We need an electric cylinder to sell to builders of food packing machines who want to get rid of air and hydraulic cylinders. Their machines are laid out for a 152.4 mm (6 in) stroke. It should push and pull 3,500 N continuously and 7,000 N in short peaks, and reach 500 mm/s. Averaged over a shift it should work at 250 mm/s under 3,500 N in a 25 °C hall. With the power off it must hold 7,000 N, and know its position when power returns. The load often can't stop the rod turning. I want a million full double strokes at 3,500 N.

It must drop into the old places. At the back is an eye 50 mm wide with a 16 mm pin, as ISO 15552 size 80. At the rod is a joint threaded M20 x 1.5. With the rod in, there is room for 550 mm of length, 145 mm of width and 170 mm of height, everything included. One fitter lifts it in, so keep it under 16 kg. It gets hosed down: IP67 at standstill, cables on. The customers' drives are 230 V class with a 24 V control supply, and the cables end in M23 plugs, 8-pole for power and 17-pole for feedback. Fitters must be able to regrease it and change the rod seals without opening the motor.

We'd build 600 a year, and parts and labour should stay under 1,500 euros. We have a general machine shop with grinding, sheet metal, welding and a small coil-winding room. Around us are moulders, foundries, forges, extruders, press shops, gear cutters, platers and the usual catalogue suppliers.

# The design

**What the thrust and speed ask of the screw**

I rate the cylinder a little above the request, at 3,900 N continuous and 7,800 N peak, and work every piece in the load path at 7,800 N both ways.

The lead comes first. With a 5 mm lead, 500 mm/s needs 6,000 rpm. On a 20 mm screw that is a diameter times speed of 120,000, against about 70,000 for this sort of ball screw. With a 20 mm lead, 3,500 N needs 3,500 x 0.020 / (2π x 0.9) = 12.4 N m. A 10 mm lead needs half of that, 6.2 N m, or 6.9 N m at 3,900 N. I set top speed at 3,350 rpm, which gives 558 mm/s and a product of 67,000.

A trapezoidal screw might hold its load without a brake, but at 35% efficiency it needs 15.9 N m. A planetary roller screw would carry more than I need, and the cost aim rules it out. A million double strokes are 30.5 million turns, which at 3,500 N asks for a rating of 3,500 x 30.5^(1/3) = 10.9 kN. The bought 20 x 10 ball screw has 17 kN.

**Where the motor goes**

A motor in line behind the screw adds its stack and end turns, 120 + 2 x 11 = 142 mm. This cylinder is 503.5 mm long, so that would make 645.5 mm, over the 550 allowed. A motor alongside, with a belt, needs about 60 mm for the screw's tube and 110 mm for the motor. That uses the whole 170 mm of height before any connector. So the motor is hollow and surrounds the screw, nut and rod.

The diameters then follow from the inside out:
- rod 38, with a wide rear end, the bell, of 43 that holds the ball nut
- fixed guide sleeve, 44 inside and 49.5 outside
- rotor bore 52
- magnets to 67, and a glass band to 67.5
- stator bore 68.5 and core 100
- body 110.5 square

The motor is rated at 7.7 N m. At the middle of the air gap that is 226 N on 0.0256 m², about 9 kPa of shear, modest for an enclosed motor without a fan.

**Stopping the rod from turning**

A flatted or splined rod is hard to seal, and an outside guide collects dirt. I put two bronze keys on the bell, running in slots of the fixed sleeve. At 3,900 N the 6.9 N m puts 150 N on each key. The flank bears over 2.8 x 32 mm, so the pressure is 1.7 MPa.

Side load goes into a bush at the front and a PTFE strip on the bell, not into the ball nut. At full stroke these are 65 mm apart between centres, and the middle of the stud is 212 mm ahead of the bush. A side force there loads the strip 3.3 times over, so the installer has to line the load up.

**Keeping thrust out of the motor**

The matched pair of 7206 angular contact bearings could sit in front of the motor, but then every pull would pass through the long tie bolts. I put the pair behind it, in a bearing block bolted straight to the rear housing. Pushing, the thrust runs through rod end, tube, nut, screw, the inner ring of a small steady bearing, hub, bearing pair, block, rear housing and ears. Pulling, a lock nut and washer take the place of steady bearing and hub, and a threaded retainer passes the load from the pair to the block. In normal work the four M6 tie bolts carry none of it; they clamp head and motor housing to the block. The front rotor bearing slides against a wave spring as the rotor warms.

The stresses at 7,800 N are low. The M20 stud has 272 mm², so 29 MPa. The thrust tube is thinnest at the bell's strip groove, 271 mm² and again 29 MPa. Pulling adds 1,950 N to each of the four M8 rear screws, 53 MPa. The highest figures I find are pressures between faces. Pushing, the ball nut bears on about 91 mm² of its seat in the tube, which is 85 MPa. The hub's 20 mm front face has about 104 mm² between bevel and keyway, 75 MPa. Steel carries both.

**Holding and remembering**

A ball screw runs back under load. Even without friction, 7,800 N gives 12.4 N m at the screw. The spring-applied 24 V brake holds 14 N m. A multi-turn encoder keeps the position through a power cut.

**Getting heat out and keeping water out**

The winding is potted in heat-conducting epoxy and the core is shrunk into the aluminium housing. The interference is 0.10 to 0.16 mm. At 100 °C the aluminium has outgrown the steel by 11e-6 x 100 x 75 = 0.08 mm, so the core still grips. A switch in the end turns opens at that temperature. Heating the housing to 150 °C opens its bore by 0.29 mm for assembly.

The rod displaces 173 cm³ of air a stroke. The body therefore breathes through a hose led to dry air. O-rings seal the joints, and a wiper and a U-cup seal the rod. Both sit in a stainless carrier screwed into the head. The rod end's collar is 37.9 mm, just under the rod, so the carrier comes off over it. Grease enters at a nipple on the rod end and runs between two tubes to the nut and keys.

**Making 600 a year**

At this volume I avoid casting tools. The motor housing is a hollow 6061 extrusion with the bolt holes in the profile, bored from both ends. Its seats lie within reach of a boring bar. Head, block and rear housing are sawn from extruded bar, turned or bored and milled, then powder coated with the fits masked. The power connector sits 28 mm off centre, where at least 10 mm of wall takes its 7.5 mm deep screw holes; on the centreline it would be 8.

Rod, sleeve, rotor and threaded rings are turned, mostly from tube or hollow bar. The thrust tube is ground and hard chromed, and the sleeve's bore is honed after slotting. The core is stamped and the coils are needle-wound. Screw, bearings, brake, encoder, magnets, seals and connectors are bought.

**Order of assembly**

1. Wind the core, shrink it into the housing and pot it.
2. Press and pin the hub into the rotor, glue in the magnets, wind the band, balance.
3. Build screw, nut, thrust tube, keys and sleeve on the bench.
4. Clamp the bearing pair in the block, then fit the lead shield and the rotor.
5. Slide the stator over the rotor on a mandrel and guide rods, so that the magnets cannot snap across. Fit front bearing, head and tie bolts.
6. Slide the bench-built drive in from the front, screw in the seal carrier, then fit the grease nipple.
7. Fit the washer and lock nut, brake, encoder, rear housing, connectors and breather.

**Check against the brief**

- Stroke: met, 152.4 mm, with 2.5 mm more to a bumper at each end.
- Thrust: strength met at 7,800 N by calculation. The motor's continuous and peak torque are to be tested.
- Speed: 558 mm/s by calculation, to be tested.
- Average of 250 mm/s at 3,500 N: to be tested. I estimate 280 mm/s at 3,900 N in 25 °C air, but only 210 in 40 °C.
- Holding 7,000 N: met, with 14 N m against at most 11.1.
- Position after a power cut: met.
- Rod kept from turning: met.
- A million double strokes: the screw calculates to 2.7 million at 3,900 N. Bearings, keys and seals are to be tested.
- Mounting: met for the 16 mm pin, 50 mm gap and M20 x 1.5 thread. The stud is 40 mm long, as in ISO 15552; at 32 mm, a thick lock nut would leave the joint 8 mm less thread than its builders count on.
- Room: met, 503.5 long, 129.5 wide over the breather and 151.5 high over the connectors.
- Mass: missed. I estimate 19 kg against 16, even with an aluminium body. It needs two people or a hoist. Before release, more than 3 kg must come out, and as the four housings and the thrust tube weigh only about 7.7 kg together, the guide sleeve and the motor's core must give some too. How much each can give has to be worked out, and it may cost machining time, some cooling and some of the motor's spare torque. The model doesn't have this reduction yet and still shows the parts at their full weight.
- IP67: to be tested, and only with plugs and breather hose on. The brief counts on cables alone, so the buyer still has to say whether the machines can lead a hose to dry air.
- Drive and cables: met for the 230 V class motor, the 24 V brake and the 8- and 17-pole M23 sockets. The encoder needs 12 V and a sine/cosine input, to be checked on each customer's drive.
- Service: met. The nipple and the customer's rod joint come off first, then the carrier. The motor stays shut.
- Cost: not costed. The ball screw, the extruded sections and the catalogue parts serve it, but whether it stays under 1,500 euros isn't shown. Parts and labour at 600 a year must be priced before release.

Two weak spots remain. The bumpers catch slow overtravel only; the rotor holds an estimated 110 J at full speed, so the drive's limits must be set. The thermal switch is potted in and cannot be replaced.

design.py (build123d, millimetres) builds the pieces and their assembly, and ends with product, the parts list, where each made piece names the folder of its shop programs. Its other words: bodies: what moves as one, the first standing still; joins: how the copies of a body hold; joints: a tree, each at 0 in the pose drawn; holds_by: the pair that keeps a setting, or hand, or load; flexible: thin and springy; stops: copies that meet at the end of a range; couples: gears, screws, belts and cables; order: each copy with the way it comes from, and how far; show: about six seconds of the product at work; stands: false if it is held, hung or bolted down; mounted: what a wall, door or bench holds; in_place: wound, tied or threaded where it sits; carries: the load of its use; yearly: how many are made in a year; spec: the ratings, loads, sizes and flows of such a product; harnesses: wires and cables with their ends, holds and runs, cut to length; tolerances: datums, sizes and fits that matter, by piece. Part 1 of 2:

FILE: design.py
"""Electric cylinder, 110 frame: a hollow servo motor round a ball screw, with rear clevis.

Round pieces are built along their own z, which points to the rear; their y is up.
Names that end in _X are stations behind the head's front face.
"""
import math

from build123d import *


# Ratings
VOLTS, AMPS, WATTS, TORQUE, THRUST, PEAK_THRUST = 230, 7.7, 2700, 7.7, 3900, 7800

# Body
FRAME, CORNER_R, SEAM = 110.5, 3, 0.4
AXIS_Z = FRAME / 2
HEAD_L, MOTOR_L, BLOCK_L, REAR_L = 39.5, 210.5, 56, 98.5
MOTOR_X = HEAD_L
BLOCK_X = MOTOR_X + MOTOR_L
REAR_X = BLOCK_X + BLOCK_L
END_X = REAR_X + REAR_L
BOLT_SQUARE, POCKET, POCKET_DEEP, POCKET_R = 90, 17.5, 7, 4
TIE_D, TIE_AF, TIE_CORNERS, TIE_HEAD, TIE_EDGE = 6, 10, 11.6, 4, 0.8
TIE_L, TIE_THREAD_L, TIE_HOLE = 260, 24, 6.6
REAR_SCREW_D, REAR_SCREW_L, REAR_HOLE, REAR_CBORE, REAR_CBORE_DEEP = 8, 100, 9, 14, 14
TIE_TAP, REAR_TAP = 20, 18  # depths of thread in the block
CAVITY_D, REAR_CAVITY_D, SPIGOT_D, SPIGOT_L, REAR_WALL = 96, 98, 101, 7, 11
BREATHER_X, BREATHER_D, BREATHER_PITCH, BREATHER_H = 229, 9.73, 0.907, 19  # port G1/8 on the far side; its hose leads to dry air
CORD, GROOVE_W, GROOVE_DEEP, GROOVE_LAND, O_RING_STRETCH = 2, 2.65, 1.55, 2.3, 0.4  # O-rings on the spigots
PLAY, SPIGOT_PLAY, BOND = 0.04, 0.1, 0.08  # off the shaft of a slip fit, a spigot and a bonded seat
CORE_TIGHT, HUB_TIGHT, DOWEL_TIGHT = 0.1, 0.04, 0.02  # press fits; the dowels' holes are P7
CORE_BAND, CORE_SEAT_BAND = [0, 0.022], [-0.035, 0]  # both lie on the tight side, so that the hot housing still grips the core
MAIN_TIGHT, FRONT_TIGHT, LIP = 0.01, 0.03, 0.3  # bearing seats k5 and m5; how far a free lip stands into its mate

# Clevis: pin, gap and width of ISO 15552, size 80
PIN_D, EAR_GAP, EAR_SPAN, EAR_R, PIN_BEHIND = 16, 50, 90, 17.5, 23

# Connectors, M23 x 1; their coupling threads are drawn plain
POWER_AT, FEEDBACK_AT = (227, 28), (374, -28)
SOCKET_FLANGE, SOCKET_FLANGE_T, SOCKET_SQUARE, SOCKET_SCREW_D = 26, 2.5, 19.8, 3
SOCKET_BODY_D, SOCKET_RISE, SOCKET_NOSE, SOCKET_REACH, SOCKET_D, SOCKET_MOUTH = 25, 28, 23, 43, 23, 19.5
PORT_D, SOCKET_TAP, INSERT_BACK = 18, 6.5, 5
# No spanner fits beside the power connector, so its screws have sockets too

# Seal carrier
RING_D, RING_PROUD, RING_HOLE, RING_HOLE_DEEP, RING_CIRCLE, RING_HOLES = 72, 2, 6, 4, 60, 6
FINE, RELIEF = 1.5, 3  # pitch of the large threads, and the relief behind them
RING_SUNK, CARRIER_THREAD, CARRIER_THREAD_X, CARRIER_TAIL, CARRIER_END_X = 7, 56, 18, 46, 31
WIPER_MOUTH, WIPER_NOSE, WIPER_TIP_X = 44, 43, -2.5
WIPER_X, WIPER_H, SEAL_D, SEAL_H, SEAL_X, BUSH_D, BUSH_L = 3, 4, 46, 4.5, 9.5, 42, 20  # the stations are the heels of wiper and seal

# Rod: stud M20 x 1.5, nipple DIN 71412 A M6. The collar passes the seals, so the carrier comes off without the rod end
ROD_D, ROD_X, STROKE, OVERTRAVEL, CHROME = 38, -6.5, 152.4, 2.5, 0.02
ROD_GROUND = ROD_D - PLAY - 2 * CHROME
STUD_D, STUD_L, COLLAR_D, COLLAR_L, FLATS = 20, 40, ROD_D - 0.1, 12, 34
NIPPLE_D, NIPPLE_AF, NIPPLE_SEAT, NIPPLE_Z = 6, 8, 18, -5.5
ROD_THREAD, ROD_THREAD_L, NECK_D, NECK_L, PEG_D, PEG_L = 30, 16, 24, 5, 21.5, 10
GREASE_WAY, GREASE_CROSS, PLUG_D, PLUG_TAP = 4.2, 3, 5, 8
ROD_BORE, INNER_D, INNER_BORE, INNER_GROOVE, INNER_SUNK = 28, 25, 21, 22.9, 5.5
BUMPER_D, BUMPER_T, BELL_D, BELL_L = 43, 4, 43, 55  # the bell is the tube's wide end, round the ball nut
BELL_X = CARRIER_END_X + BUMPER_T + OVERTRAVEL + STROKE
BELL_END = BELL_X + BELL_L

# Guide: bush and strip bear side loads, the keys only the screw's torque
SLEEVE_D, SLEEVE_BORE, SLEEVE_SEAT, SLEEVE_SEAT_L = 49.5, 44, 50, 22
FLANGE_D, FLANGE_FLATS, FLANGE_L = 53.5, 51, 7.5  # the seal carrier clamps the sleeve's flange in the head
CAP_L, CAP_PILOT, CAP_THREAD, CAP_PITCH, CAP_RELIEF, CAP_CIRCLE = 8, 2, 46, 1, 2, 38.5
GUIDE_L, GUIDE_W, GUIDE_H, GUIDE_FLOOR, SLOT_W = 40, 8, 5, 19.5, 8.2
GUIDE_SCREW_D, GUIDE_SCREWS, GUIDE_CBORE, GUIDE_WEB = 2.5, (-13, 13), 5, 2.5
FEED_D, OUTLET_D, OUTLET_Z = 2, 1.5, 3.4  # grease ways to the ball track and to the keys' flanks
STRIP_W, STRIP_T, STRIP_GAP = 10, 1.5, 2
STRIP_ROOT = SLEEVE_BORE - PLAY - 2 * STRIP_T
SLEEVE_X, GUIDE_X, STRIP_X = CARRIER_THREAD_X, BELL_X + 2 + GUIDE_L / 2, BELL_END - 1.5 - STRIP_W
CAP_X = BELL_END + OVERTRAVEL + BUMPER_T
HUB_X = CAP_X + CAP_L
SLEEVE_L, SLOT_L, SLOT_Z = HUB_X - SLEEVE_X, GUIDE_L + STROKE + 4 * OVERTRAVEL, GUIDE_X - STROKE / 2 - SLEEVE_X

# Ball screw
SCREW_D, LEAD, SCREW_TIP_X, JOURNAL_D, TAIL_KEY = 20, 10, 34, 15, 5
NUT_D, NUT_L, NUT_RECESS, RECESS_D, NUT_VENT_D, NUT_VENT_Z = 33, 50, 10, 25.3, 3, 8
NUT_THREAD, NUT_RING_L, NUT_RING_CIRCLE, GRUB_D, GRUB_L, GRUB_Z, GRUB_FLOOR = 36, 6, 28, 4, 6, 32, 14
NUT_X = BELL_END - NUT_RING_L - NUT_L
KEY_W, KEY_L, KEY_FLOOR, KEYWAY_TOP, KEY_Z = 5, 16, 4.5, 9.8, 14  # DIN 6885 A
LOCK_THREAD, LOCK_NUT_D, LOCK_NUT_L = 15, 25, 8
WASHER_D, WASHER_BOSS, WASHER_BORE, WASHER_T = 55, 39, 15.1, 7
INNER_X = ROD_X + ROD_THREAD_L + NECK_L
INNER_L = NUT_X + INNER_SUNK - INNER_X

# Bearings, all sealed: bore, outside, width, ball, balls
MAIN = MAIN_BORE, MAIN_D, MAIN_W, *_ = 30, 62, 16, 9.92, 12  # 7206
FRONT = FRONT_BORE, FRONT_D, FRONT_W, *_ = 60, 78, 10, 4.5, 28  # 61812, clearance C3
STEADY = _, STEADY_D, STEADY_W, *_ = JOURNAL_D, 32, 9, 4.76, 9  # 6002; it centres the guide sleeve's rear end on the screw
RETAINER_THREAD, RETAINER_L, RETAINER_BORE, RETAINER_LIP, RETAINER_CIRCLE, ABUTMENT_D = 70, 8, 58, 2, 63, 56
PIN_HOLE, PIN_HOLE_DEEP = 3, 3  # for pin spanners
MAIN_X, ROTOR_X, WAVE_H = 273, 50, 2.5
RETAINER_X, CLAMP_X = MAIN_X - RETAINER_L, MAIN_X + 2 * MAIN_W

# Motor
CORE_D, CORE_BORE, CORE_L, CORE_X = 100, 68.5, 120, 75
SLOTS, TOOTH_W, SLOT_IN, SLOT_OUT, SLOT_MOUTH = 12, 8, 72, 91.5, 3
END_TURN_D, END_TURN_L, COVER, REAR_COVER = 92, 11, 2, 8
POLES, MAGNET_W, MAGNET_T, MAGNET_L, MAGNET_FLOOR, BAND_T = 10, 16, 3.5, CORE_L / 2, 30, 0.25
HUB_D, HUB_SEAT_L, HUB_BOSS, HUB_LIP, HUB_SHOULDER = 53, 10, 20, 55, 38
ROTOR_D, ROTOR_NECK, ROTOR_BORE, ROTOR_L, ROTOR_COLLAR = 64, 57, 52, HUB_X + 1 + HUB_SEAT_L - ROTOR_X, 3
VENT_D, VENTS_Z = 6, (19, 157, 172, 187)
DOWEL_D, DOWEL_L, DOWEL_X = 4, 8, HUB_X + 1 + HUB_SEAT_L / 2
COILS_END = CORE_X + CORE_L + END_TURN_L
SHIELD_D, SHIELD_SEAT, SHIELD_WALL, SHIELD_L, SHIELD_X = 74, 74.4, 1.5, 48, COILS_END + REAR_COVER + 1  # the retainer passes through it

# Leads and their ways: radius and angle from +y over the top
LEAD_R, LEAD_L, LEAD_D, PHASE_ANGLES, SWITCH_ANGLE = 42, 3, 1.9, (128, 118, 108), 325
DUCT_R, DUCT_D, DUCT_ANGLE = 44, 6.6, 345
EARTH_R, EARTH_ANGLE, LUG_T, TOOTHED_T, M4, M4_TAP = 43, 115, 0.8, 0.5, 4, 11.5
LUG_X = BLOCK_X - SPIGOT_L - TOOTHED_T  # the earth lug lies on a toothed washer that bites into the block

# Brake and encoder
BRAKE_D, BRAKE_L, BRAKE_BORE, BRAKE_CIRCLE, BRAKE_FLANGE, BRAKE_DISC, BRAKE_HUB, BRAKE_HUB_L = 88, 40, 14, 78, 8, 6, 26, 18
BRAKE_X = REAR_X + SPIGOT_L
CLIP_X, CLIP_GROOVE = BRAKE_X + BRAKE_FLANGE + BRAKE_HUB_L, 13.4  # DIN 471, 14 x 1
BRAKE_KEY_X, BRAKE_KEY_FLOOR = BRAKE_X + BRAKE_FLANGE + BRAKE_HUB_L / 2, BRAKE_BORE / 2 - 3
MOUNT_D, MOUNT_T, MOUNT_BORE, MOUNT_X = BRAKE_D, 5, 24, BRAKE_X + BRAKE_L
COIL_R, COIL_ANGLE, COIL_HOLE = 34, 45, 12  # the brake's leads and their plug pass through the mount here
ENCODER_D, ENCODER_L, ENCODER_BORE, ENCODER_CIRCLE, ENCODER_SCREW_D, TETHER_T = 50, 28, 10, 60, 3, 0.5
ENCODER_X, ENCODER_COLLAR, ENCODER_GRUB_Z, ENCODER_PLUG_Z = MOUNT_X + MOUNT_T, 6, 31, 20

LOW, OUTWARD = (Align.CENTER, Align.CENTER, Align.MIN), (Align.MIN, Align.CENTER, Align.MIN)
CUT = Mode.SUBTRACT
CORNERS = [(x * BOLT_SQUARE / 2, y * BOLT_SQUARE / 2) for x, y in ((1, 1), (-1, 1), (-1, -1), (1, -1))]


def polar(radius, angle):
    return radius * math.cos(math.radians(angle)), radius * math.sin(math.radians(angle))


DUCT, EARTH, COIL = polar(DUCT_R, DUCT_ANGLE), polar(EARTH_R, EARTH_ANGLE), polar(COIL_R, COIL_ANGLE)
PHASES = [polar(LEAD_R, a) for a in PHASE_ANGLES]
BRAKE_HOLES = [polar(BRAKE_CIRCLE / 2, a) for a in (90, 210, 330)]
ENCODER_HOLES = [polar(ENCODER_CIRCLE / 2, a) for a in (0, 180)]
SPANNER_HOLES = [polar(RING_CIRCLE / 2, 90 + k * 360 / RING_HOLES) for k in range(RING_HOLES)]
SOCKET_HOLES = [(x * SOCKET_SQUARE / 2, y * SOCKET_SQUARE / 2) for x in (-1, 1) for y in (-1, 1)]


def rounds(z, *steps, mode=Mode.ADD):
    """Cylinders on the z axis, one after the other from z; each step is (diameter, z of its end)."""
    for d, end in steps:
        with Locations((0, 0, min(z, end))):
            Cylinder(d / 2, abs(end - z), align=LOW, mode=mode)
        z = end


def bevel(size, *rims):
    """Chamfers the round edges (diameter, z) on the z axis."""
    circles = edges().filter_by(GeomType.CIRCLE)
    chamfer([e for e in circles for d, z in rims if abs(2 * e.radius - d) + (e.arc_center - Vector(0, 0, z)).length < 0.2], size)


def groove(d, z, deep=GROOVE_DEEP, wide=GROOVE_W):
    """Cuts a groove, from z on, round a diameter d."""
    with Locations((0, 0, z)):
        add(ring(d + 1, d - 2 * deep, wide), mode=CUT)


def holes(places, z, d, deep):
    """Holes along the axis from the face at z; a negative depth goes toward the front."""
    with Locations(*[(x, y, z + deep / 2) for x, y in places]):
        Cylinder(d / 2, abs(deep), mode=CUT)


def pin_holes(circle):
    return [polar(circle / 2, a) for a in (0, 90, 180, 270)]


def side(radius, z, angle=90, across=0):
    """The place at a radius and angle, looking outward, with its x along the axis."""
    return Rot(0, 0, angle - 90) * Location(Plane((across, radius, z), x_dir=(0, 0, 1), z_dir=(0, 1, 0)))


def ring(outer, inner, length):
    with BuildPart() as part:
        rounds(0, (outer, length))
        rounds(0, (inner, length), mode=CUT)
    return part.part


def square_bar(length, *broken):
    """A length of the body's section, with the edges broken at the given ends."""
    with BuildPart() as bar:
        with BuildSketch():
            RectangleRounded(FRAME, FRAME, CORNER_R)
        extrude(amount=length)
        for z in broken:
            chamfer(bar.edges().filter_by_position(Axis.Z, z - 0.1, z + 0.1), SEAM)
    return bar.part


def spigot(z, end):
    """A spigot from the face at z, with its O-ring groove near the end."""
    rounds(z, (SPIGOT_D - SPIGOT_PLAY, end))
    bevel(0.5, (SPIGOT_D, end))
    groove(SPIGOT_D - SPIGOT_PLAY, groove_middle(z, end) - GROOVE_W / 2)


def groove_middle(z, end):
    return end - math.copysign(GROOVE_LAND + GROOVE_W / 2, end - z)


def socket_port(at, origin):
    """The wire port and four tapped holes under a connector."""
    with Locations(side(FRAME / 2, at[0] - origin, across=at[1])):
        Hole(PORT_D / 2, FRAME / 4)
        with Locations(*SOCKET_HOLES):
            Hole(SOCKET_SCREW_D / 2, SOCKET_TAP + 1)


# Housing

def make_front_head():
    end, floor = ROTOR_X + FRONT_W, SLEEVE_X + FLANGE_L
    with BuildPart() as head:
        add(square_bar(HEAD_L, 0, HEAD_L))
        spigot(HEAD_L, end)
        rounds(0, (RING_D, RING_SUNK + 0.5), (CARRIER_THREAD, CARRIER_THREAD_X + 0.5), (CARRIER_THREAD + 0.5, CARRIER_THREAD_X + 0.5 + RELIEF),
               (SLEEVE_SEAT, ROTOR_X - WAVE_H), (FRONT_D, end), mode=CUT)
        bevel(0.5, (RING_D, 0), (FRONT_D, end))
        bevel(1, (CARRIER_THREAD, RING_SUNK + 0.5))
        with BuildSketch(Plane.XY.offset(floor)):  # its flats key the guide sleeve
            Circle((FLANGE_D + 0.5) / 2)
            Rectangle(FLANGE_FLATS, FRAME, mode=Mode.INTERSECT)
        extrude(amount=-FLANGE_L, mode=CUT)
        with BuildSketch():  # pockets of the bolt heads
            with GridLocations(FRAME, FRAME, 2, 2):
                RectangleRounded(2 * POCKET, 2 * POCKET, POCKET_R)
        extrude(amount=POCKET_DEEP, mode=CUT)
        holes(CORNERS, 0, TIE_HOLE, HEAD_L)
    return head.part


def make_motor_housing():
    front, rear = CORE_X - END_TURN_L - COVER - MOTOR_X, MOTOR_L - SPIGOT_L - 0.5
    with BuildPart() as housing:
        add(square_bar(MOTOR_L))
        rounds(0, (SPIGOT_D, front), (CORE_D, CORE_X + CORE_L - MOTOR_X), (CAVITY_D, rear), (SPIGOT_D, MOTOR_L), mode=CUT)
        bevel(0.8, (SPIGOT_D, 0), (SPIGOT_D, MOTOR_L))
        holes(CORNERS, 0, TIE_HOLE, MOTOR_L)
        socket_port(POWER_AT, MOTOR_X)
        with Locations(side(FRAME / 2, BREATHER_X - MOTOR_X, 0)):
            Hole(BREATHER_D / 2, FRAME / 4)
    return housing.part


def make_bearing_block():
    front, rear = -SPIGOT_L, BLOCK_L + SPIGOT_L
    seat, main = SHIELD_X + SHIELD_L + 0.5 - BLOCK_X, MAIN_X - BLOCK_X
    with BuildPart() as block:
        add(square_bar(BLOCK_L, 0, BLOCK_L))
        spigot(0, front)
        spigot(BLOCK_L, rear)
        rounds(front, (SHIELD_SEAT, seat), (RETAINER_THREAD, main), (RETAINER_THREAD + 0.5, main + RELIEF),
               (MAIN_D, CLAMP_X - BLOCK_X), (ABUTMENT_D, rear), mode=CUT)
        bevel(0.5, (SHIELD_SEAT, front), (MAIN_D, main + RELIEF), (ABUTMENT_D, rear))
        holes(CORNERS, 0, TIE_D, TIE_TAP + 3)
        holes(CORNERS, BLOCK_L, REAR_SCREW_D, -REAR_TAP - 3)
        holes([DUCT], front, DUCT_D, rear - front)
        holes([EARTH], front, M4, M4_TAP + 2)
        holes(BRAKE_HOLES, rear, M4, -M4_TAP - 2)
    return block.part


def make_rear_housing():
    with BuildPart() as housing:
        add(square_bar(REAR_L, REAR_L))
        with BuildSketch(Plane.ZY.offset(-EAR_SPAN / 2)):  # ears
            with Locations((REAR_L, 0)):
                SlotCenterToCenter(2 * PIN_BEHIND, 2 * EAR_R)
            with Locations((REAR_L + PIN_BEHIND, 0)):
                Circle(PIN_D / 2, mode=CUT)
        extrude(amount=EAR_SPAN)
        with Locations((0, 0, REAR_L)):
            Box(EAR_GAP, FRAME, FRAME, align=LOW, mode=CUT)
        rounds(0, (SPIGOT_D, SPIGOT_L + 0.5), (REAR_CAVITY_D, REAR_L - REAR_WALL), mode=CUT)
        bevel(0.8, (SPIGOT_D, 0))
        holes(CORNERS, 0, REAR_HOLE, REAR_L)
        holes(CORNERS, REAR_L, REAR_CBORE, -REAR_CBORE_DEEP)
        socket_port(FEEDBACK_AT, REAR_X)
    return housing.part


def make_tie_bolt():
    with BuildPart() as bolt:
        rounds(0, (TIE_CORNERS, TIE_HEAD))
        bevel(TIE_EDGE, (TIE_CORNERS, TIE_HEAD))
        with BuildSketch():
            RegularPolygon(TIE_AF / 2, 6, major_radius=False)
        extrude(amount=TIE_HEAD, mode=Mode.INTERSECT)
        rounds(0, (TIE_D, -TIE_L))
        bevel(TIE_D / 10, (TIE_D, -TIE_L))
    return bolt.part


def make_seal_carrier():
    land = ROD_D + 0.6
    with BuildPart() as carrier:
        rounds(-RING_PROUD, (RING_D - SPIGOT_PLAY, RING_SUNK), (CARRIER_THREAD - 2.4, RING_SUNK + RELIEF), (CARRIER_THREAD, CARRIER_THREAD_X),
               (CARRIER_TAIL - PLAY, CARRIER_END_X))
        groove(RING_D - SPIGOT_PLAY, (RING_SUNK - GROOVE_W) / 2 + 0.5)
        rounds(-RING_PROUD, (WIPER_MOUTH, WIPER_X - WIPER_H), (SEAL_D, WIPER_X), (land, SEAL_X - SEAL_H - 0.5), (SEAL_D, SEAL_X),
               (land, CARRIER_END_X - BUSH_L), (BUSH_D, CARRIER_END_X), mode=CUT)
        bevel(0.8, (RING_D, -RING_PROUD))
        bevel(1, (CARRIER_THREAD, CARRIER_THREAD_X))
        bevel(0.4, (RING_D, RING_SUNK), (BUSH_D, CARRIER_END_X), (CARRIER_TAIL, CARRIER_END_X))
        holes(SPANNER_HOLES, -RING_PROUD, RING_HOLE, RING_HOLE_DEEP)
    return carrier.part


def make_guide_sleeve():
    mouth, shoulder = CARRIER_END_X + BUMPER_T - SLEEVE_X, CAP_X + CAP_PILOT - SLEEVE_X
    with BuildPart() as sleeve:
        rounds(0, (FLANGE_D, FLANGE_L), (SLEEVE_SEAT - SPIGOT_PLAY, FLANGE_L + SLEEVE_SEAT_L), (SLEEVE_D, SLEEVE_L))
        with Locations((0, 0, FLANGE_L + SLEEVE_SEAT_L)):  # lead-in of the seat
            Cone((SLEEVE_SEAT - SPIGOT_PLAY) / 2, SLEEVE_D / 2, 2, align=LOW)
        rounds(0, (CARRIER_TAIL, mouth), (SLEEVE_BORE, shoulder), (CAP_THREAD + 0.3, shoulder + CAP_RELIEF), (CAP_THREAD, SLEEVE_L), mode=CUT)
        bevel(0.4, (CARRIER_TAIL, 0), (SLEEVE_D, SLEEVE_L))
        Box(FLANGE_FLATS - SPIGOT_PLAY, FLANGE_D + 1, SLEEVE_L, align=LOW, mode=Mode.INTERSECT)
        with BuildSketch(side(0, SLOT_Z, 0)):
            SlotOverall(SLOT_L, SLOT_W)
        extrude(amount=SLEEVE_D, both=True, mode=CUT)
    return sleeve.part


def make_sleeve_cap():
    """It stands still and bears the rear bumper; the steady bearing floats in it."""
    with BuildPart() as cap:
        rounds(0, (SLEEVE_BORE - PLAY, CAP_PILOT), (CAP_THREAD, CAP_L))
        rounds(0, (STEADY_D, CAP_L), mode=CUT)
        bevel(0.3, (SLEEVE_BORE, 0), (CAP_THREAD, CAP_PILOT), (STEADY_D, CAP_L))
        holes(pin_holes(CAP_CIRCLE), CAP_L, PIN_HOLE, -PIN_HOLE_DEEP)
    return cap.part


def make_bearing_retainer():
    with BuildPart() as retainer:
        add(ring(RETAINER_THREAD, ABUTMENT_D, RETAINER_L))
        rounds(0, (RETAINER_BORE, RETAINER_L - RETAINER_LIP), mode=CUT)
        bevel(1, (RETAINER_THREAD, 0), (RETAINER_THREAD, RETAINER_L))
        holes(pin_holes(RETAINER_CIRCLE), 0, PIN_HOLE, PIN_HOLE_DEEP)
    return retainer.part


def make_lead_shield():
    return ring(SHIELD_D, SHIELD_D - 2 * SHIELD_WALL, SHIELD_L)


def make_encoder_mount():
    with BuildPart() as mount:
        add(ring(MOUNT_D, MOUNT_BORE, MOUNT_T))
        holes(BRAKE_HOLES, 0, M4 + 0.5, MOUNT_T)
        holes(ENCODER_HOLES, 0, ENCODER_SCREW_D, MOUNT_T)
        holes([COIL], 0, COIL_HOLE, MOUNT_T)
    return mount.part


# Rod

def make_rod_end():
    tip, peg = -COLLAR_L - STUD_L, ROD_THREAD_L + NECK_L
    with BuildPart() as end:
        rounds(tip, (STUD_D, -COLLAR_L), (COLLAR_D, 0), (ROD_THREAD - 2.4, RELIEF), (ROD_THREAD, ROD_THREAD_L), (NECK_D, peg), (PEG_D - BOND, peg + PEG_L))
        bevel(1.2, (STUD_D, tip), (ROD_THREAD, ROD_THREAD_L))
        bevel(0.8, (STUD_D, -COLLAR_L))
        bevel(1, (COLLAR_D, -COLLAR_L))
        bevel(0.5, (PEG_D, peg + PEG_L))
        with Locations(*[side(r, -COLLAR_L / 2, a) for r, a in ((FLATS / 2, 0), (NIPPLE_SEAT, 90), (FLATS / 2, 180))]):
            Box(COLLAR_L, COLLAR_D, COLLAR_D, align=LOW, mode=CUT)
        rounds(peg + PEG_L, (PLUG_D, peg + PEG_L - PLUG_TAP), (GREASE_WAY, NIPPLE_Z - 3), mode=CUT)
        with Locations(side(NIPPLE_SEAT, NIPPLE_Z)):
            Hole(NIPPLE_D / 2, PLUG_TAP)
            Hole(NIPPLE_D / 2 - 0.5, NIPPLE_SEAT)
        with Locations(side(NECK_D / 2, peg - NECK_L / 2)):
            Hole(GREASE_CROSS / 2, NECK_D / 2)
    return end.part


def make_thrust_tube():
    bell, floor, end = BELL_X - ROD_X, NUT_X - ROD_X, BELL_END - ROD_X
    seats = [side(GUIDE_FLOOR, GUIDE_X - ROD_X, a) for a in (0, 180)]
    with BuildPart() as tube:
        rounds(0, (ROD_GROUND, bell), (BELL_D, end))
        groove(BELL_D, STRIP_X - ROD_X, (BELL_D - STRIP_ROOT) / 2, STRIP_W)
        rounds(0, (ROD_THREAD, ROD_THREAD_L + 1), (ROD_THREAD + 0.5, ROD_THREAD_L + 1 + RELIEF), (ROD_BORE, floor), (NUT_D, floor + NUT_L - RELIEF),
               (NUT_THREAD + 0.5, floor + NUT_L), (NUT_THREAD, end), mode=CUT)
        bevel(0.5, (ROD_D, 0))
        bevel(0.3, (BELL_D, bell), (BELL_D, end))
        bevel(1, (ROD_BORE, floor))  # lets the grease into the nut's keyway
        with BuildSketch(*seats):
            SlotOverall(GUIDE_L, GUIDE_W)
        extrude(amount=GUIDE_H, mode=CUT)
        with Locations(*seats):
            Hole(FEED_D / 2, GUIDE_H)
            with Locations(*[(x, 0) for x in GUIDE_SCREWS]):
                Hole(GUIDE_SCREW_D / 2, GUIDE_H)
        with Locations(side(BELL_D / 2, floor + GRUB_Z)):
            Hole(GRUB_D / 2, BELL_D / 4)
        with Locations(side(BELL_D / 2, floor + NUT_VENT_Z, 270)):
            Hole(NUT_VENT_D / 2 + 0.5, BELL_D / 4)
    return tube.part


def make_nut_ring():
    """It clamps the ball nut in the bell."""
    with BuildPart() as part:
        add(ring(NUT_THREAD, SCREW_D + 2, NUT_RING_L))
        bevel(1, (NUT_THREAD, 0))
        holes(pin_holes(NUT_RING_CIRCLE), NUT_RING_L, PIN_HOLE, -PIN_HOLE_DEEP)
    return part.part


def make_inner_tube():
    with BuildPart() as tube:
        add(ring(INNER_D, INNER_BORE, INNER_L))
        rounds(0, (PEG_D, PEG_L + 1), mode=CUT)
        bevel(0.4, (PEG_D, 0), (INNER_D, INNER_L))
        groove(INNER_D, INNER_L - 3.5, (INNER_D - INNER_GROOVE) / 2, 2)
    return tube.part


def make_guide_key():
    with BuildPart() as key:
        with BuildSketch():
            SlotOverall(GUIDE_L - PLAY, GUIDE_W - PLAY)
        extrude(amount=GUIDE_H)
        with Locations(*[(x, 0, GUIDE_H) for x in GUIDE_SCREWS]):
            CounterBoreHole(GUIDE_SCREW_D / 2 + 0.2, GUIDE_CBORE / 2, GUIDE_H - GUIDE_WEB)
        rounds(0, (FEED_D, OUTLET_Z), mode=CUT)
        with Locations((0, 0, OUTLET_Z)):
            Cylinder(OUTLET_D / 2, GUIDE_W, rotation=(90, 0, 0), mode=CUT)
    return key.part


def make_bumper():
    return ring(BUMPER_D, ROD_D, BUMPER_T)


# Motor

def make_rotor():
    first = CORE_X - ROTOR_X
    with BuildPart() as rotor:
        rounds(0, (FRONT_BORE + FRONT_TIGHT, FRONT_W), (ROTOR_D, FRONT_W + ROTOR_COLLAR), (ROTOR_NECK, first), (ROTOR_D, first + CORE_L), (ROTOR_NECK, ROTOR_L))
        rounds(0, (ROTOR_BORE, ROTOR_L - HUB_SEAT_L - 1), (HUB_D, ROTOR_L), mode=CUT)
        bevel(0.5, (FRONT_BORE, 0), (HUB_D, ROTOR_L))
        with Locations(*[side(MAGNET_FLOOR, first + CORE_L / 2, k * 360 / POLES) for k in range(POLES)]):  # magnet channels
            Box(CORE_L, MAGNET_W + 0.2, MAGNET_T, align=LOW, mode=CUT)
        with Locations(*[side(ROTOR_NECK / 2, z, k * 360 / POLES) for k in range(POLES) for z in VENTS_Z]):
            Hole(VENT_D / 2, MAGNET_T)
        with Locations(side(0, DOWEL_X - ROTOR_X, 0)):
            Hole((DOWEL_D - DOWEL_TIGHT) / 2)
    return rotor.part


def make_hub():
    main, end = MAIN_X - HUB_X, CLAMP_X - 1 - HUB_X
    with BuildPart() as hub:
        rounds(0, (HUB_BOSS, 1), (HUB_D + HUB_TIGHT, 1 + HUB_SEAT_L), (HUB_LIP, main - 1), (HUB_SHOULDER, main), (MAIN_BORE + MAIN_TIGHT, end))
        rounds(0, (JOURNAL_D, end), mode=CUT)
        bevel(0.5, (HUB_D, 1), (HUB_LIP, main - 1), (MAIN_BORE, end), (JOURNAL_D, 0))
        Box(KEYWAY_TOP, KEY_W, end, align=OUTWARD, mode=CUT)
        with Locations(*[side(HUB_D / 2 + HUB_TIGHT, DOWEL_X - HUB_X, a) for a in (0, 180)]):
            Hole((DOWEL_D - DOWEL_TIGHT) / 2, DOWEL_L)
    return hub.part


def make_magnet_band():
    """Glass tape, wound wet: it keeps the magnets on, and shields them as the stator goes over."""
    bore = 2 * (MAGNET_FLOOR + MAGNET_T)
    return ring(bore + 2 * BAND_T, bore, CORE_L)


def make_clamp_washer():
    """Its boss presses on the inner ring; its rim runs close in the block and keeps the brake's dust off the bearings."""
    with BuildPart() as washer:
        rounds(0, (WASHER_BOSS, 1), (WASHER_D, WASHER_T))
        rounds(0, (WASHER_BORE, WASHER_T), mode=CUT)
        bevel(0.5, (WASHER_D, 1), (WASHER_D, WASHER_T))
    return washer.part


def slots():
    """The rooms between the stator's parallel-sided teeth."""
    with BuildSketch() as rooms:
        Circle(SLOT_OUT / 2)
        Circle(SLOT_IN / 2, mode=CUT)
        with PolarLocations(CORE_D / 2, SLOTS):
            Rectangle(CORE_D / 2, TOOTH_W, mode=CUT)
    return rooms.sketch


def make_stator_core():
    with BuildPart() as core:
        with BuildSketch():
            Circle((CORE_D + CORE_TIGHT) / 2)
            Circle(CORE_BORE / 2, mode=CUT)
            add(slots(), mode=CUT)
            with PolarLocations(SLOT_IN / 2, SLOTS, 180 / SLOTS):
                Rectangle(SLOT_IN - CORE_BORE + 2, SLOT_MOUTH, mode=CUT)
        extrude(amount=CORE_L)
    return core.part


SWITCH_PLACE = Rot(0, 0, SWITCH_ANGLE) * Pos(LEAD_R, 0, CORE_L + END_TURN_L)


def make_winding():
    end = CORE_L + END_TURN_L
    with BuildPart() as winding:
        extrude(slots(), amount=CORE_L, dir=(0, 0, 1))
        with Locations((0, 0, -END_TURN_L), (0, 0, CORE_L)):  # end turns; the star point lies in the rear ones
            add(ring(END_TURN_D, SLOT_IN, END_TURN_L))
        bevel(2, *[(d, z) for d in (END_TURN_D, SLOT_IN) for z in (-END_TURN_L, end)])
        with Locations(*[(x, y, end) for x, y in PHASES]):  # welded joints of the leads
            Cylinder(1.25, LEAD_L, align=LOW)
        add(SWITCH_PLACE * make_thermal_switch(), mode=CUT)
    return winding.part


def make_potting():
    with BuildPart() as potting:
        rounds(-END_TURN_L - COVER, (CORE_D, 0), (SLOT_IN + 2, CORE_L), (CAVITY_D, CORE_L + END_TURN_L + REAR_COVER))
        rounds(-CORE_L, (CORE_BORE, 2 * CORE_L), mode=CUT)
        for inside in (make_stator_core(), make_winding(), SWITCH_PLACE * make_thermal_switch()):
            add(inside, mode=CUT)
        holes(PHASES, CORE_L + END_TURN_L, LEAD_D, REAR_COVER)  # the resin closes over the joints and grips the leads
    return potting.part


# Bought parts

def make_ball_screw():
    # The end is machined to this drawing, under the root of the ball thread. That right-hand thread is drawn plain
    clamp, clip = CLAMP_X - HUB_X, CLIP_X - HUB_X
    tip, end = SCREW_TIP_X - HUB_X, ENCODER_X + ENCODER_L + ENCODER_COLLAR - HUB_X
    with BuildPart() as screw:
        rounds(tip, (SCREW_D, -STEADY_W), (JOURNAL_D - PLAY / 2, clamp), (LOCK_THREAD, clip - BRAKE_HUB_L),
               (BRAKE_BORE, clip), (CLIP_GROOVE, clip + 1.1), (BRAKE_BORE, clip + 2.5), (ENCODER_BORE, end))
        bevel(1, (SCREW_D, tip), (ENCODER_BORE, end))
        with BuildSketch(side(KEY_FLOOR, KEY_Z, 0), side(BRAKE_KEY_FLOOR, BRAKE_KEY_X - HUB_X, 0)):
            SlotOverall(KEY_L, KEY_W)
        extrude(amount=KEY_W, mode=CUT)
        with BuildSketch(Plane.XY.offset(end)):  # a hexagon key holds the screw against its lock nut
            RegularPolygon(TAIL_KEY / 2, 6, major_radius=False)
        extrude(amount=-TAIL_KEY - 1, mode=CUT)
    return screw.part


def make_ball_nut():
    feed = GUIDE_X - NUT_X
    with BuildPart() as nut:
        rounds(0, (NUT_D - PLAY, NUT_L))
        rounds(0, (RECESS_D, NUT_RECESS), (SCREW_D, NUT_L), mode=CUT)
        bevel(0.5, (NUT_D, 0), (RECESS_D, 0), (NUT_D, NUT_L))
        with BuildSketch(side(GRUB_FLOOR, 0)):  # keyway of the set screw; it also leads the grease to the groove
            SlotCenterToCenter(2 * GRUB_Z + 1, GRUB_D + 0.1)
        extrude(amount=GRUB_L, mode=CUT)
        groove(NUT_D, feed - 1.5, 1.2, 3)
        with Locations(side(NUT_D / 2, feed)):  # to the ball track
            Hole(FEED_D / 2, NUT_D / 2)
        with Locations(side(NUT_D / 2, NUT_VENT_Z, 270)):  # the inner tube breathes through here
            Hole(NUT_VENT_D / 2, NUT_D / 2)
    return nut.part


def make_outer_ring(bore, outer, width, ball, count, angular=False):
    mean = (bore + outer) / 2
    with BuildPart() as part:
        add(ring(outer, mean + 0.5 * ball, width))
        if angular:  # relieved at the front; the back lies on z = 0
            rounds(width / 2, (mean + 0.94 * ball, width), mode=CUT)
        with Locations((0, 0, width / 2)):
            Torus(mean / 2, 0.52 * ball, mode=CUT)
        bevel(width / 20, (outer, 0), (outer, width))
        with Locations((0, 0, 0.3), (0, 0, width - 1.3)):  # seals
            add(ring(mean + ball, mean - 0.6 * ball + 0.2, 1))
    return part.part


def make_inner_ring(bore, outer, width, ball, count):
    # The balls are drawn as part of the inner ring, without their cage
    mean = (bore + outer) / 2
    with BuildPart() as part:
        add(ring(mean - 0.6 * ball, bore, width))
        bevel(width / 20, (bore, 0), (bore, width))
        with Locations((0, 0, width / 2)), PolarLocations(mean / 2, count):
            Sphere(ball / 2)
    return part.part


def make_wave_spring():
    sheet = 0.8
    rise = (WAVE_H - sheet) / 2
    rims = [Edge.make_spline([(*polar(d / 2, a), rise + rise * math.cos(math.radians(3 * a))) for a in range(0, 360, 10)], periodic=True) for d in (FRONT_D - 8, FRONT_D - 1)]
    with BuildPart() as spring:
        extrude(Face.make_surface_from_curves(*rims), amount=sheet, dir=(0, 0, 1))
    return spring.part


def make_rod_bush():
    with BuildPart() as bush:
        add(ring(BUSH_D, ROD_D, BUSH_L))
        bevel(0.3, *[(d, z) for d in (BUSH_D, ROD_D) for z in (0, BUSH_L)])
    return bush.part


def make_guide_strip():
    with BuildPart() as strip:
        add(ring(STRIP_ROOT + 2 * STRIP_T, STRIP_ROOT, STRIP_W - 0.2))
        Box(STRIP_GAP, SLEEVE_BORE, STRIP_W, align=(Align.CENTER, Align.MIN, Align.MIN), mode=CUT)
    return strip.part


def make_rod_seal():
    r, R = ROD_D / 2, SEAL_D / 2
    with BuildPart() as seal:
        with BuildSketch(Plane.XZ):  # heel, outer lip, the open U, inner lip
            Polygon((r + 0.3, 0), (R - 0.3, 0), (R - 0.2, 2), (R + LIP, 3.7), (R - 0.4, SEAL_H), (R - 1, SEAL_H), ((r + R) / 2, 2),
                    (r + 1, SEAL_H), (r + 0.4, SEAL_H), (r - LIP, 3.7), (r + 0.2, 2), align=None)
        revolve(axis=Axis.Z)
    return seal.part


def make_wiper():
    tip = WIPER_TIP_X - WIPER_X
    with BuildPart() as wiper:
        rounds(0, (SEAL_D + LIP, -WIPER_H), (WIPER_NOSE, tip))
        fillet(wiper.edges().sort_by(Axis.Z)[0], 1.2)
        rounds(0, (ROD_D + 2, -WIPER_H), (ROD_D - 2 * LIP, tip), mode=CUT)  # its hollow holds grease
    return wiper.part


def make_o_ring(bore, cord):
    """Slightly stretched, as it lies in its groove."""
    with BuildPart() as part:
        Torus((bore + O_RING_STRETCH + cord) / 2, cord / 2)
    return part.part


def make_grease_nipple():
    with BuildPart() as nipple:
        with BuildSketch():
            RegularPolygon(NIPPLE_AF / 2, 6, major_radius=False, rotation=30)
        extrude(amount=3)
        rounds(-5.5, (NIPPLE_D, 4), (4.9, 7))
        with Locations((0, 0, 8.3)):
            Sphere(3.25)
        rounds(-5.5, (2.5, 3), mode=CUT)
    return nipple.part


def make_breather():
    """Push-in elbow; the hose goes in from +x."""
    body, hose, bore, reach = 13, 8, 5.6, 22
    bend = BREATHER_H - body / 2
    with BuildPart() as elbow:
        with BuildSketch():
            RegularPolygon(body / 2 + 0.5, 6, major_radius=False)
        extrude(amount=4)
        rounds(-6, (BREATHER_D, 0), (body - 2, bend))
        with Locations(Plane.YZ.offset(-body / 2).shift_origin((-body / 2, 0, bend))):
            Cylinder(body / 2, reach + body / 2, align=LOW)
        with Locations(Plane.YZ.shift_origin((0, 0, bend))):
            Cylinder(hose / 2, reach, align=LOW, mode=CUT)
        rounds(-6, (bore, bend), mode=CUT)
    return elbow.part


def make_magnet():
    with BuildPart() as magnet:
        Box(MAGNET_L, MAGNET_W, MAGNET_T, align=LOW)
        with Locations((0, 0, -MAGNET_FLOOR)):  # the top follows the stator's bore
            Cylinder(MAGNET_FLOOR + MAGNET_T, MAGNET_L, rotation=(0, 90, 0), mode=Mode.INTERSECT)
    return magnet.part


def make_thermal_switch():
    """In its insulating sleeve, which reaches from the end turns to the face of the potting."""
    sunk = 9
    with BuildPart() as switch, Locations((0, 0, -sunk)):
        Box(4, 9, sunk + REAR_COVER, align=LOW)
    return switch.part


def make_parallel_key():
    with BuildPart() as key:
        with BuildSketch():
            SlotOverall(KEY_L, KEY_W)
        extrude(amount=KEY_W)
    return key.part


def make_dowel():
    with BuildPart() as dowel:
        rounds(0, (DOWEL_D, DOWEL_L))
        bevel(0.4, (DOWEL_D, 0), (DOWEL_D, DOWEL_L))
    return dowel.part


def make_circlip():
    r = CLIP_GROOVE / 2
    with BuildPart() as clip:
        with BuildSketch():
            with Locations((0, 0.4)):
                Circle(r + 1.7)
            with Locations((0, -r - 1)):  # lugs
                Rectangle(10, 3)
            Circle(r, mode=CUT)
            with Locations((0, -r)):
                Rectangle(3.3, r, mode=CUT)
            with Locations((-3.3, -r - 1), (3.3, -r - 1)):
                Circle(0.85, mode=CUT)
        extrude(amount=1)
    return clip.part


def make_lock_nut():
    with BuildPart() as nut:
        add(ring(LOCK_NUT_D, LOCK_THREAD, LOCK_NUT_L))
        bevel(2, (LOCK_NUT_D, 0))
        with PolarLocations(LOCK_NUT_D / 2, 3, 60):
            Box(4, 3, 3 * LOCK_NUT_L, mode=CUT)
        with Locations(*[side(LOCK_NUT_D / 2, 4.6, a) for a in (0, 120, 240)]):  # locking screws
            Hole(2, 1)
    return nut.part


def make_toothed_washer():
    with BuildPart() as washer:
        add(ring(8, M4 + 0.3, TOOTHED_T))
        with PolarLocations(4, 11):
            Box(2, 0.4, 3 * TOOTHED_T, mode=CUT)
    return washer.part


def make_brake_body():
    """Flange, spacer sleeves, armature and magnet, drawn braked."""
    with BuildPart() as body:
        add(ring(BRAKE_D, BRAKE_HUB + 2, BRAKE_L))
        rounds(BRAKE_FLANGE, (BRAKE_D, BRAKE_FLANGE + BRAKE_DISC), mode=CUT)
        with Locations(*BRAKE_HOLES):
            Cylinder(4, BRAKE_L, align=LOW)
        holes(BRAKE_HOLES, 0, M4 + 0.3, BRAKE_L)
    return body.part


def make_brake_rotor():
    with BuildPart() as rotor:
        rounds(0, (BRAKE_CIRCLE - 10, BRAKE_DISC), (BRAKE_HUB, BRAKE_HUB_L))
        rounds(0, (BRAKE_BORE, BRAKE_HUB_L), mode=CUT)
        Box(BRAKE_BORE / 2 + 2.3, KEY_W, BRAKE_HUB_L, align=OUTWARD, mode=CUT)
    return rotor.part


def make_encoder_body():
    with BuildPart() as body:
        with BuildSketch():  # spring plate
            SlotOverall(ENCODER_CIRCLE + 10, 10)
        extrude(amount=TETHER_T)
        rounds(TETHER_T, (ENCODER_D - 12, 2), (ENCODER_D, ENCODER_L))
        rounds(0, (ENCODER_BORE + 6.2, ENCODER_L), mode=CUT)
        holes(ENCODER_HOLES, 0, ENCODER_SCREW_D + 0.2, TETHER_T)
        with Locations(side(ENCODER_D / 2 - 2, ENCODER_PLUG_Z, 270)):  # socket
            Box(6, 14, 4, align=LOW)
    return body.part


def make_encoder_shaft():
    with BuildPart() as shaft:
        rounds(2, (ENCODER_BORE + 6, ENCODER_L + 0.5), (ENCODER_BORE + 12, ENCODER_L + ENCODER_COLLAR))
        rounds(0, (ENCODER_BORE, ENCODER_L + ENCODER_COLLAR), mode=CUT)
        with Locations(side(ENCODER_BORE / 2 + 6, ENCODER_GRUB_Z)):
            Hole(ENCODER_SCREW_D / 2, 7)
    return shaft.part


def make_connector(pins, set_back):
    """Angled M23 socket on its flange, mouth toward -x; pins are (across, up, diameter)."""
    r, mouth = SOCKET_BODY_D / 2, Plane.YZ.offset(-SOCKET_REACH).shift_origin((-SOCKET_REACH, 0, SOCKET_RISE))
    barrel = SOCKET_REACH - SOCKET_NOSE
    with BuildPart() as socket:
        with BuildSketch(mouth.offset(barrel)):  # elbow, with a flat crest
            Circle(r)
            with Locations((0, r - 1.5)):
                Trapezoid(14, 4, 83)
        extrude(amount=SOCKET_NOSE + SOCKET_BODY_D)
        with BuildSketch():  # its back is rounded
            SlotCenterPoint((-SOCKET_NOSE, 0), (0, 0), SOCKET_BODY_D + 1)
        extrude(amount=2 * SOCKET_RISE, mode=Mode.INTERSECT)
        rounds(0, (SOCKET_BODY_D - 0.5, SOCKET_RISE))
        rounds(0, (PORT_D - 1, SOCKET_RISE), mode=CUT)  # room for the leads, up to the back of the insert
        with Locations((0, 0, SOCKET_RISE)):
            Sphere(r - 3, mode=CUT)
        with Locations(mouth.offset(barrel)):
            Cylinder(r - 2, SOCKET_NOSE - INSERT_BACK, align=LOW)
        with Locations(*SOCKET_HOLES):  # reliefs over the screws
            Cylinder(2.9, 2 * SOCKET_RISE, align=LOW, mode=CUT)
        with BuildSketch():
            RectangleRounded(SOCKET_FLANGE, SOCKET_FLANGE, 3)
        extrude(amount=SOCKET_FLANGE_T)
        holes(SOCKET_HOLES, 0, SOCKET_SCREW_D + 0.2, SOCKET_FLANGE_T)
        rounds(0, (PORT_D - 1, SOCKET_FLANGE_T), mode=CUT)
        add(ring(PORT_D + 4.8, PORT_D + 0.8, 1.15), mode=CUT)  # O-ring groove
        with Locations(mouth):
            Cylinder(SOCKET_D / 2, barrel - 1.5, align=LOW)
            Cylinder(SOCKET_D / 2 - 0.8, barrel, align=LOW)  # relief of the thread
            chamfer(socket.edges().sort_by(Axis.X)[0], 0.6)
            Cylinder(SOCKET_MOUTH / 2, barrel - 2, align=LOW, mode=CUT)
            for x, y, d in pins:
                with Locations((x, y, set_back)):
                    Cylinder(d / 2, barrel - set_back, align=LOW)
    return socket.part


POWER_PINS = [(-5.3, 1.5, 2), (0, 5.5, 2), (5.3, 1.5, 2), (0, 0, 2), *[(*polar(6.3, a), 1) for a in (216, 252, 288, 324)]]
FEEDBACK_PINS = [(0, 0, 1), *[(*polar(r, 90 + k * 360 / n), 1) for r, n in ((3.3, 5), (6.6, 11)) for k in range(n)]]


def make_cap_screw(d, length, head, key):
    with BuildPart() as screw:
        rounds(-length, (d, 0), (head, d))
        bevel(d / 10, (d, -length), (head, d))
        with BuildSketch(Plane.XY.offset(d)):
            RegularPolygon(key / 2, 6, major_radius=False)
        extrude(amount=-0.55 * d, mode=CUT)
    return screw.part


def make_set_screw(d, length):
    with BuildPart() as screw:
        rounds(0, (d, -length))
        bevel(d / 8, (d, -length))
        with BuildSketch():
            RegularPolygon(d / 4, 6, major_radius=False)
        extrude(amount=-0.4 * length, mode=CUT)
    return screw.part


def at(x, place=(0, 0)):
    """The place of a round piece at station x."""
    return Location(Plane((x, place[0], AXIS_Z + place[1]), x_dir=(0, 1, 0), z_dir=(1, 0, 0)))

FLIP = Rot(180, 0, 0)
POWER, FEEDBACK = Pos(*POWER_AT, FRAME), Pos(*FEEDBACK_AT, FRAME)

if __name__ == "__main__":
    bumper, magnet, key, guide_key, tie_bolt = make_bumper(), make_magnet(), make_parallel_key(), make_guide_key(), make_tie_bolt()
    main_outer, main_inner = make_outer_ring(*MAIN, angular=True), make_inner_ring(*MAIN)
    pair = [at(MAIN_X + MAIN_W) * FLIP, at(MAIN_X + MAIN_W)]  # back to back
    guides = [at(GUIDE_X) * side(GUIDE_FLOOR, 0, a) for a in (0, 180)]
    spigots = [(MOTOR_X, ROTOR_X + FRONT_W), (BLOCK_X, BLOCK_X - SPIGOT_L), (REAR_X, BRAKE_X)]
    assembly = Compound(children=[
        at(0) * make_front_head(),  # Front head-1
        at(MOTOR_X) * make_motor_housing(),  # Motor housing-1
        at(BLOCK_X) * make_bearing_block(),  # Bearing block-1
        at(REAR_X) * make_rear_housing(),  # Rear housing-1
        at(0) * make_seal_carrier(),  # Seal carrier-1
        at(SLEEVE_X) * make_guide_sleeve(),  # Guide sleeve-1
        at(CAP_X) * make_sleeve_cap(),  # Sleeve cap-1
        at(RETAINER_X) * make_bearing_retainer(),  # Bearing retainer-1
        at(SHIELD_X) * make_lead_shield(),  # Lead shield-1
        at(MOUNT_X) * make_encoder_mount(),  # Encoder mount-1
        at(ROD_X) * make_rod_end(),  # Rod end-1
        at(ROD_X) * make_thrust_tube(),  # Thrust tube-1
        at(NUT_X + NUT_L) * make_nut_ring(),  # Nut ring-1
        at(STRIP_X + 0.1) * make_guide_strip(),  # Guide strip-1
        at(INNER_X) * make_inner_tube(),  # Inner tube-1
        *[place * guide_key for place in guides],  # Guide key
        *[at(x - BUMPER_T) * bumper for x in (BELL_X, CAP_X)],  # Bumper
        at(ROTOR_X) * make_rotor(),  # Rotor-1
        at(HUB_X) * make_hub(),  # Hub-1
        at(CLAMP_X) * make_clamp_washer(),  # Clamp washer-1
        at(CORE_X) * make_stator_core(),  # Stator core-1
        at(CORE_X) * make_winding(),  # Winding-1
        at(CORE_X) * make_potting(),  # Potting-1
        at(CORE_X) * SWITCH_PLACE * make_thermal_switch(),  # Thermal switch-1
        *[at(CORE_X) * side(MAGNET_FLOOR, row * MAGNET_L, k * 360 / POLES) * magnet for row in (0.5, 1.5) for k in range(POLES)],  # Magnet
        at(CORE_X) * make_magnet_band(),  # Magnet band-1
        at(HUB_X) * make_ball_screw(),  # Ball screw-1
        at(NUT_X) * make_ball_nut(),  # Ball nut-1
        *[place * main_outer for place in pair],  # Main bearing outer
        *[place * main_inner for place in pair],  # Main bearing inner
        at(ROTOR_X) * make_outer_ring(*FRONT),  # Front bearing outer-1
        at(ROTOR_X) * make_inner_ring(*FRONT),  # Front bearing inner-1
        at(HUB_X - STEADY_W) * make_outer_ring(*STEADY),  # Steady bearing outer-1
        at(HUB_X - STEADY_W) * make_inner_ring(*STEADY),  # Steady bearing inner-1
        at(ROTOR_X - WAVE_H) * make_wave_spring(),  # Wave spring-1
        at(CLAMP_X + WASHER_T) * make_lock_nut(),  # Lock nut-1
        at(HUB_X) * side(KEY_FLOOR, KEY_Z, 0) * key,  # Parallel key-1
        at(BRAKE_KEY_X) * side(BRAKE_KEY_FLOOR, 0, 0) * key,  # Parallel key-2
        *[at(DOWEL_X) * side(ROTOR_NECK / 2 - 0.2 - DOWEL_L, 0, a) * make_dowel() for a in (0, 180)],  # Dowel
        at(CLIP_X) * make_circlip(),  # Circlip-1
        at(BRAKE_X) * make_brake_body(),  # Brake body-1
        at(BRAKE_X + BRAKE_FLANGE) * make_brake_rotor(),  # Brake rotor-1
        at(ENCODER_X) * make_encoder_body(),  # Encoder body-1
        at(ENCODER_X) * make_encoder_shaft(),  # Encoder shaft-1
        at(ENCODER_X) * side(ENCODER_BORE / 2 + 6, ENCODER_GRUB_Z) * make_set_screw(ENCODER_SCREW_D, 6),  # Encoder set screw-1
        at(CARRIER_END_X - BUSH_L) * make_rod_bush(),  # Rod bush-1
        at(SEAL_X) * FLIP * make_rod_seal(),  # Rod seal-1
        at(WIPER_X) * make_wiper(),  # Wiper-1
        at(ROD_X) * side(NIPPLE_SEAT, NIPPLE_Z) * make_grease_nipple(),  # Grease nipple-1
        at(INNER_X + PEG_L) * make_set_screw(PLUG_D, 6),  # Grease plug-1
        at(NUT_X) * side(GRUB_FLOOR + GRUB_L, GRUB_Z) * make_set_screw(GRUB_D, GRUB_L),  # Nut set screw-1
        at(BREATHER_X) * side(FRAME / 2, 0, 0) * make_breather(),  # Breather-1
        POWER * make_connector(POWER_PINS, 1),  # Power connector-1
        FEEDBACK * make_connector(FEEDBACK_PINS, 10),  # Feedback connector-1
        *[at(groove_middle(*ends)) * make_o_ring(97, CORD) for ends in spigots],  # Spigot O-ring
        at(RING_SUNK / 2 + 0.5) * make_o_ring(68, CORD),  # Carrier O-ring-1
        at(INNER_X + INNER_L - 2.5) * make_o_ring(22, 1.5),  # Tube O-ring-1
        *[place * Pos(0, 0, 0.6) * make_o_ring(19, 1.5) for place in (POWER, FEEDBACK)],  # Connector O-ring
        *[at(POCKET_DEEP, p) * FLIP * Rot(0, 0, 30) * tie_bolt for p in CORNERS],  # Tie bolt
        *[at(END_X - REAR_CBORE_DEEP, p) * make_cap_screw(REAR_SCREW_D, REAR_SCREW_L, 13, 6) for p in CORNERS],  # Rear screw
        *[at(ENCODER_X, p) * make_cap_screw(M4, 55, 7, 3) for p in BRAKE_HOLES],  # Brake screw
        *[at(ENCODER_X + TETHER_T, p) * make_cap_screw(3, 5, 5.5, 2.5) for p in ENCODER_HOLES],  # Encoder screw
        *[place * Pos(x, 0, GUIDE_WEB) * make_cap_screw(GUIDE_SCREW_D, 5, 4.5, 2) for place in guides for x in GUIDE_SCREWS],  # Key screw
        at(LUG_X, EARTH) * make_toothed_washer(),  # Earth lock washer-1
        at(LUG_X - LUG_T, EARTH) * FLIP * make_cap_screw(M4, 10, 7, 3),  # Earth screw-1
        *[place * Pos(*p, SOCKET_FLANGE_T) * make_cap_screw(3, 8, 5.5, 2.5) for place in (POWER, FEEDBACK) for p in SOCKET_HOLES],  # Connector screw
    ])


def made(folder, material, finish, *threads):
    return {"folder": folder, "material": material, "finish": finish, **({"threads": list(threads)} if threads else {})}


def bought(name, material, finish, grams, *threads):
    return {"bought": name, "material": material, "finish": finish, "grams": grams, **({"threads": list(threads)} if threads else {})}


def thread(male, d, start, end, pitch=FINE):
    return {"male": male, "d": d, "pitch": pitch, "from": [0, 0, start], "to": [0, 0, end]}


def copies(name, count, first=1):
    return [f"{name}-{k}" for k in range(first, first + count)]


def put(way, travel, *names):
    return {"put": list(names), "from": way, "travel": travel}


def spot(x, radius, angle):
    """The point at station x, at a radius and angle about the axis."""
    y, z = polar(radius, angle)
    return [x, y, AXIS_Z + z]


def contacts(name, where, **pins):
    """Contacts at the back of a connector's insert, each behind its pin."""
    places = {pin: [where[0] - INSERT_BACK, where[1] + across, FRAME + SOCKET_RISE + up] for pin, (across, up, _) in pins.items()}
    return {"on": name, "by": "solder", "at": [sum(v) / len(pins) for v in zip(*places.values())], "out": BEHIND, "pins": places}


def riser(where, along, across):
    """The way up through a connector's port and elbow."""
    return [[where[0] + along, where[1] + across, FRAME + up] for up in (-8, 15)]


def dab(on, place, along, **more):
    """Silicone that holds leads to a wall."""
    return {"by": "glue", "on": on, "at": place, "along": along, **more}


def tangent(angle):
    return [0, *polar(1, angle + 90)]
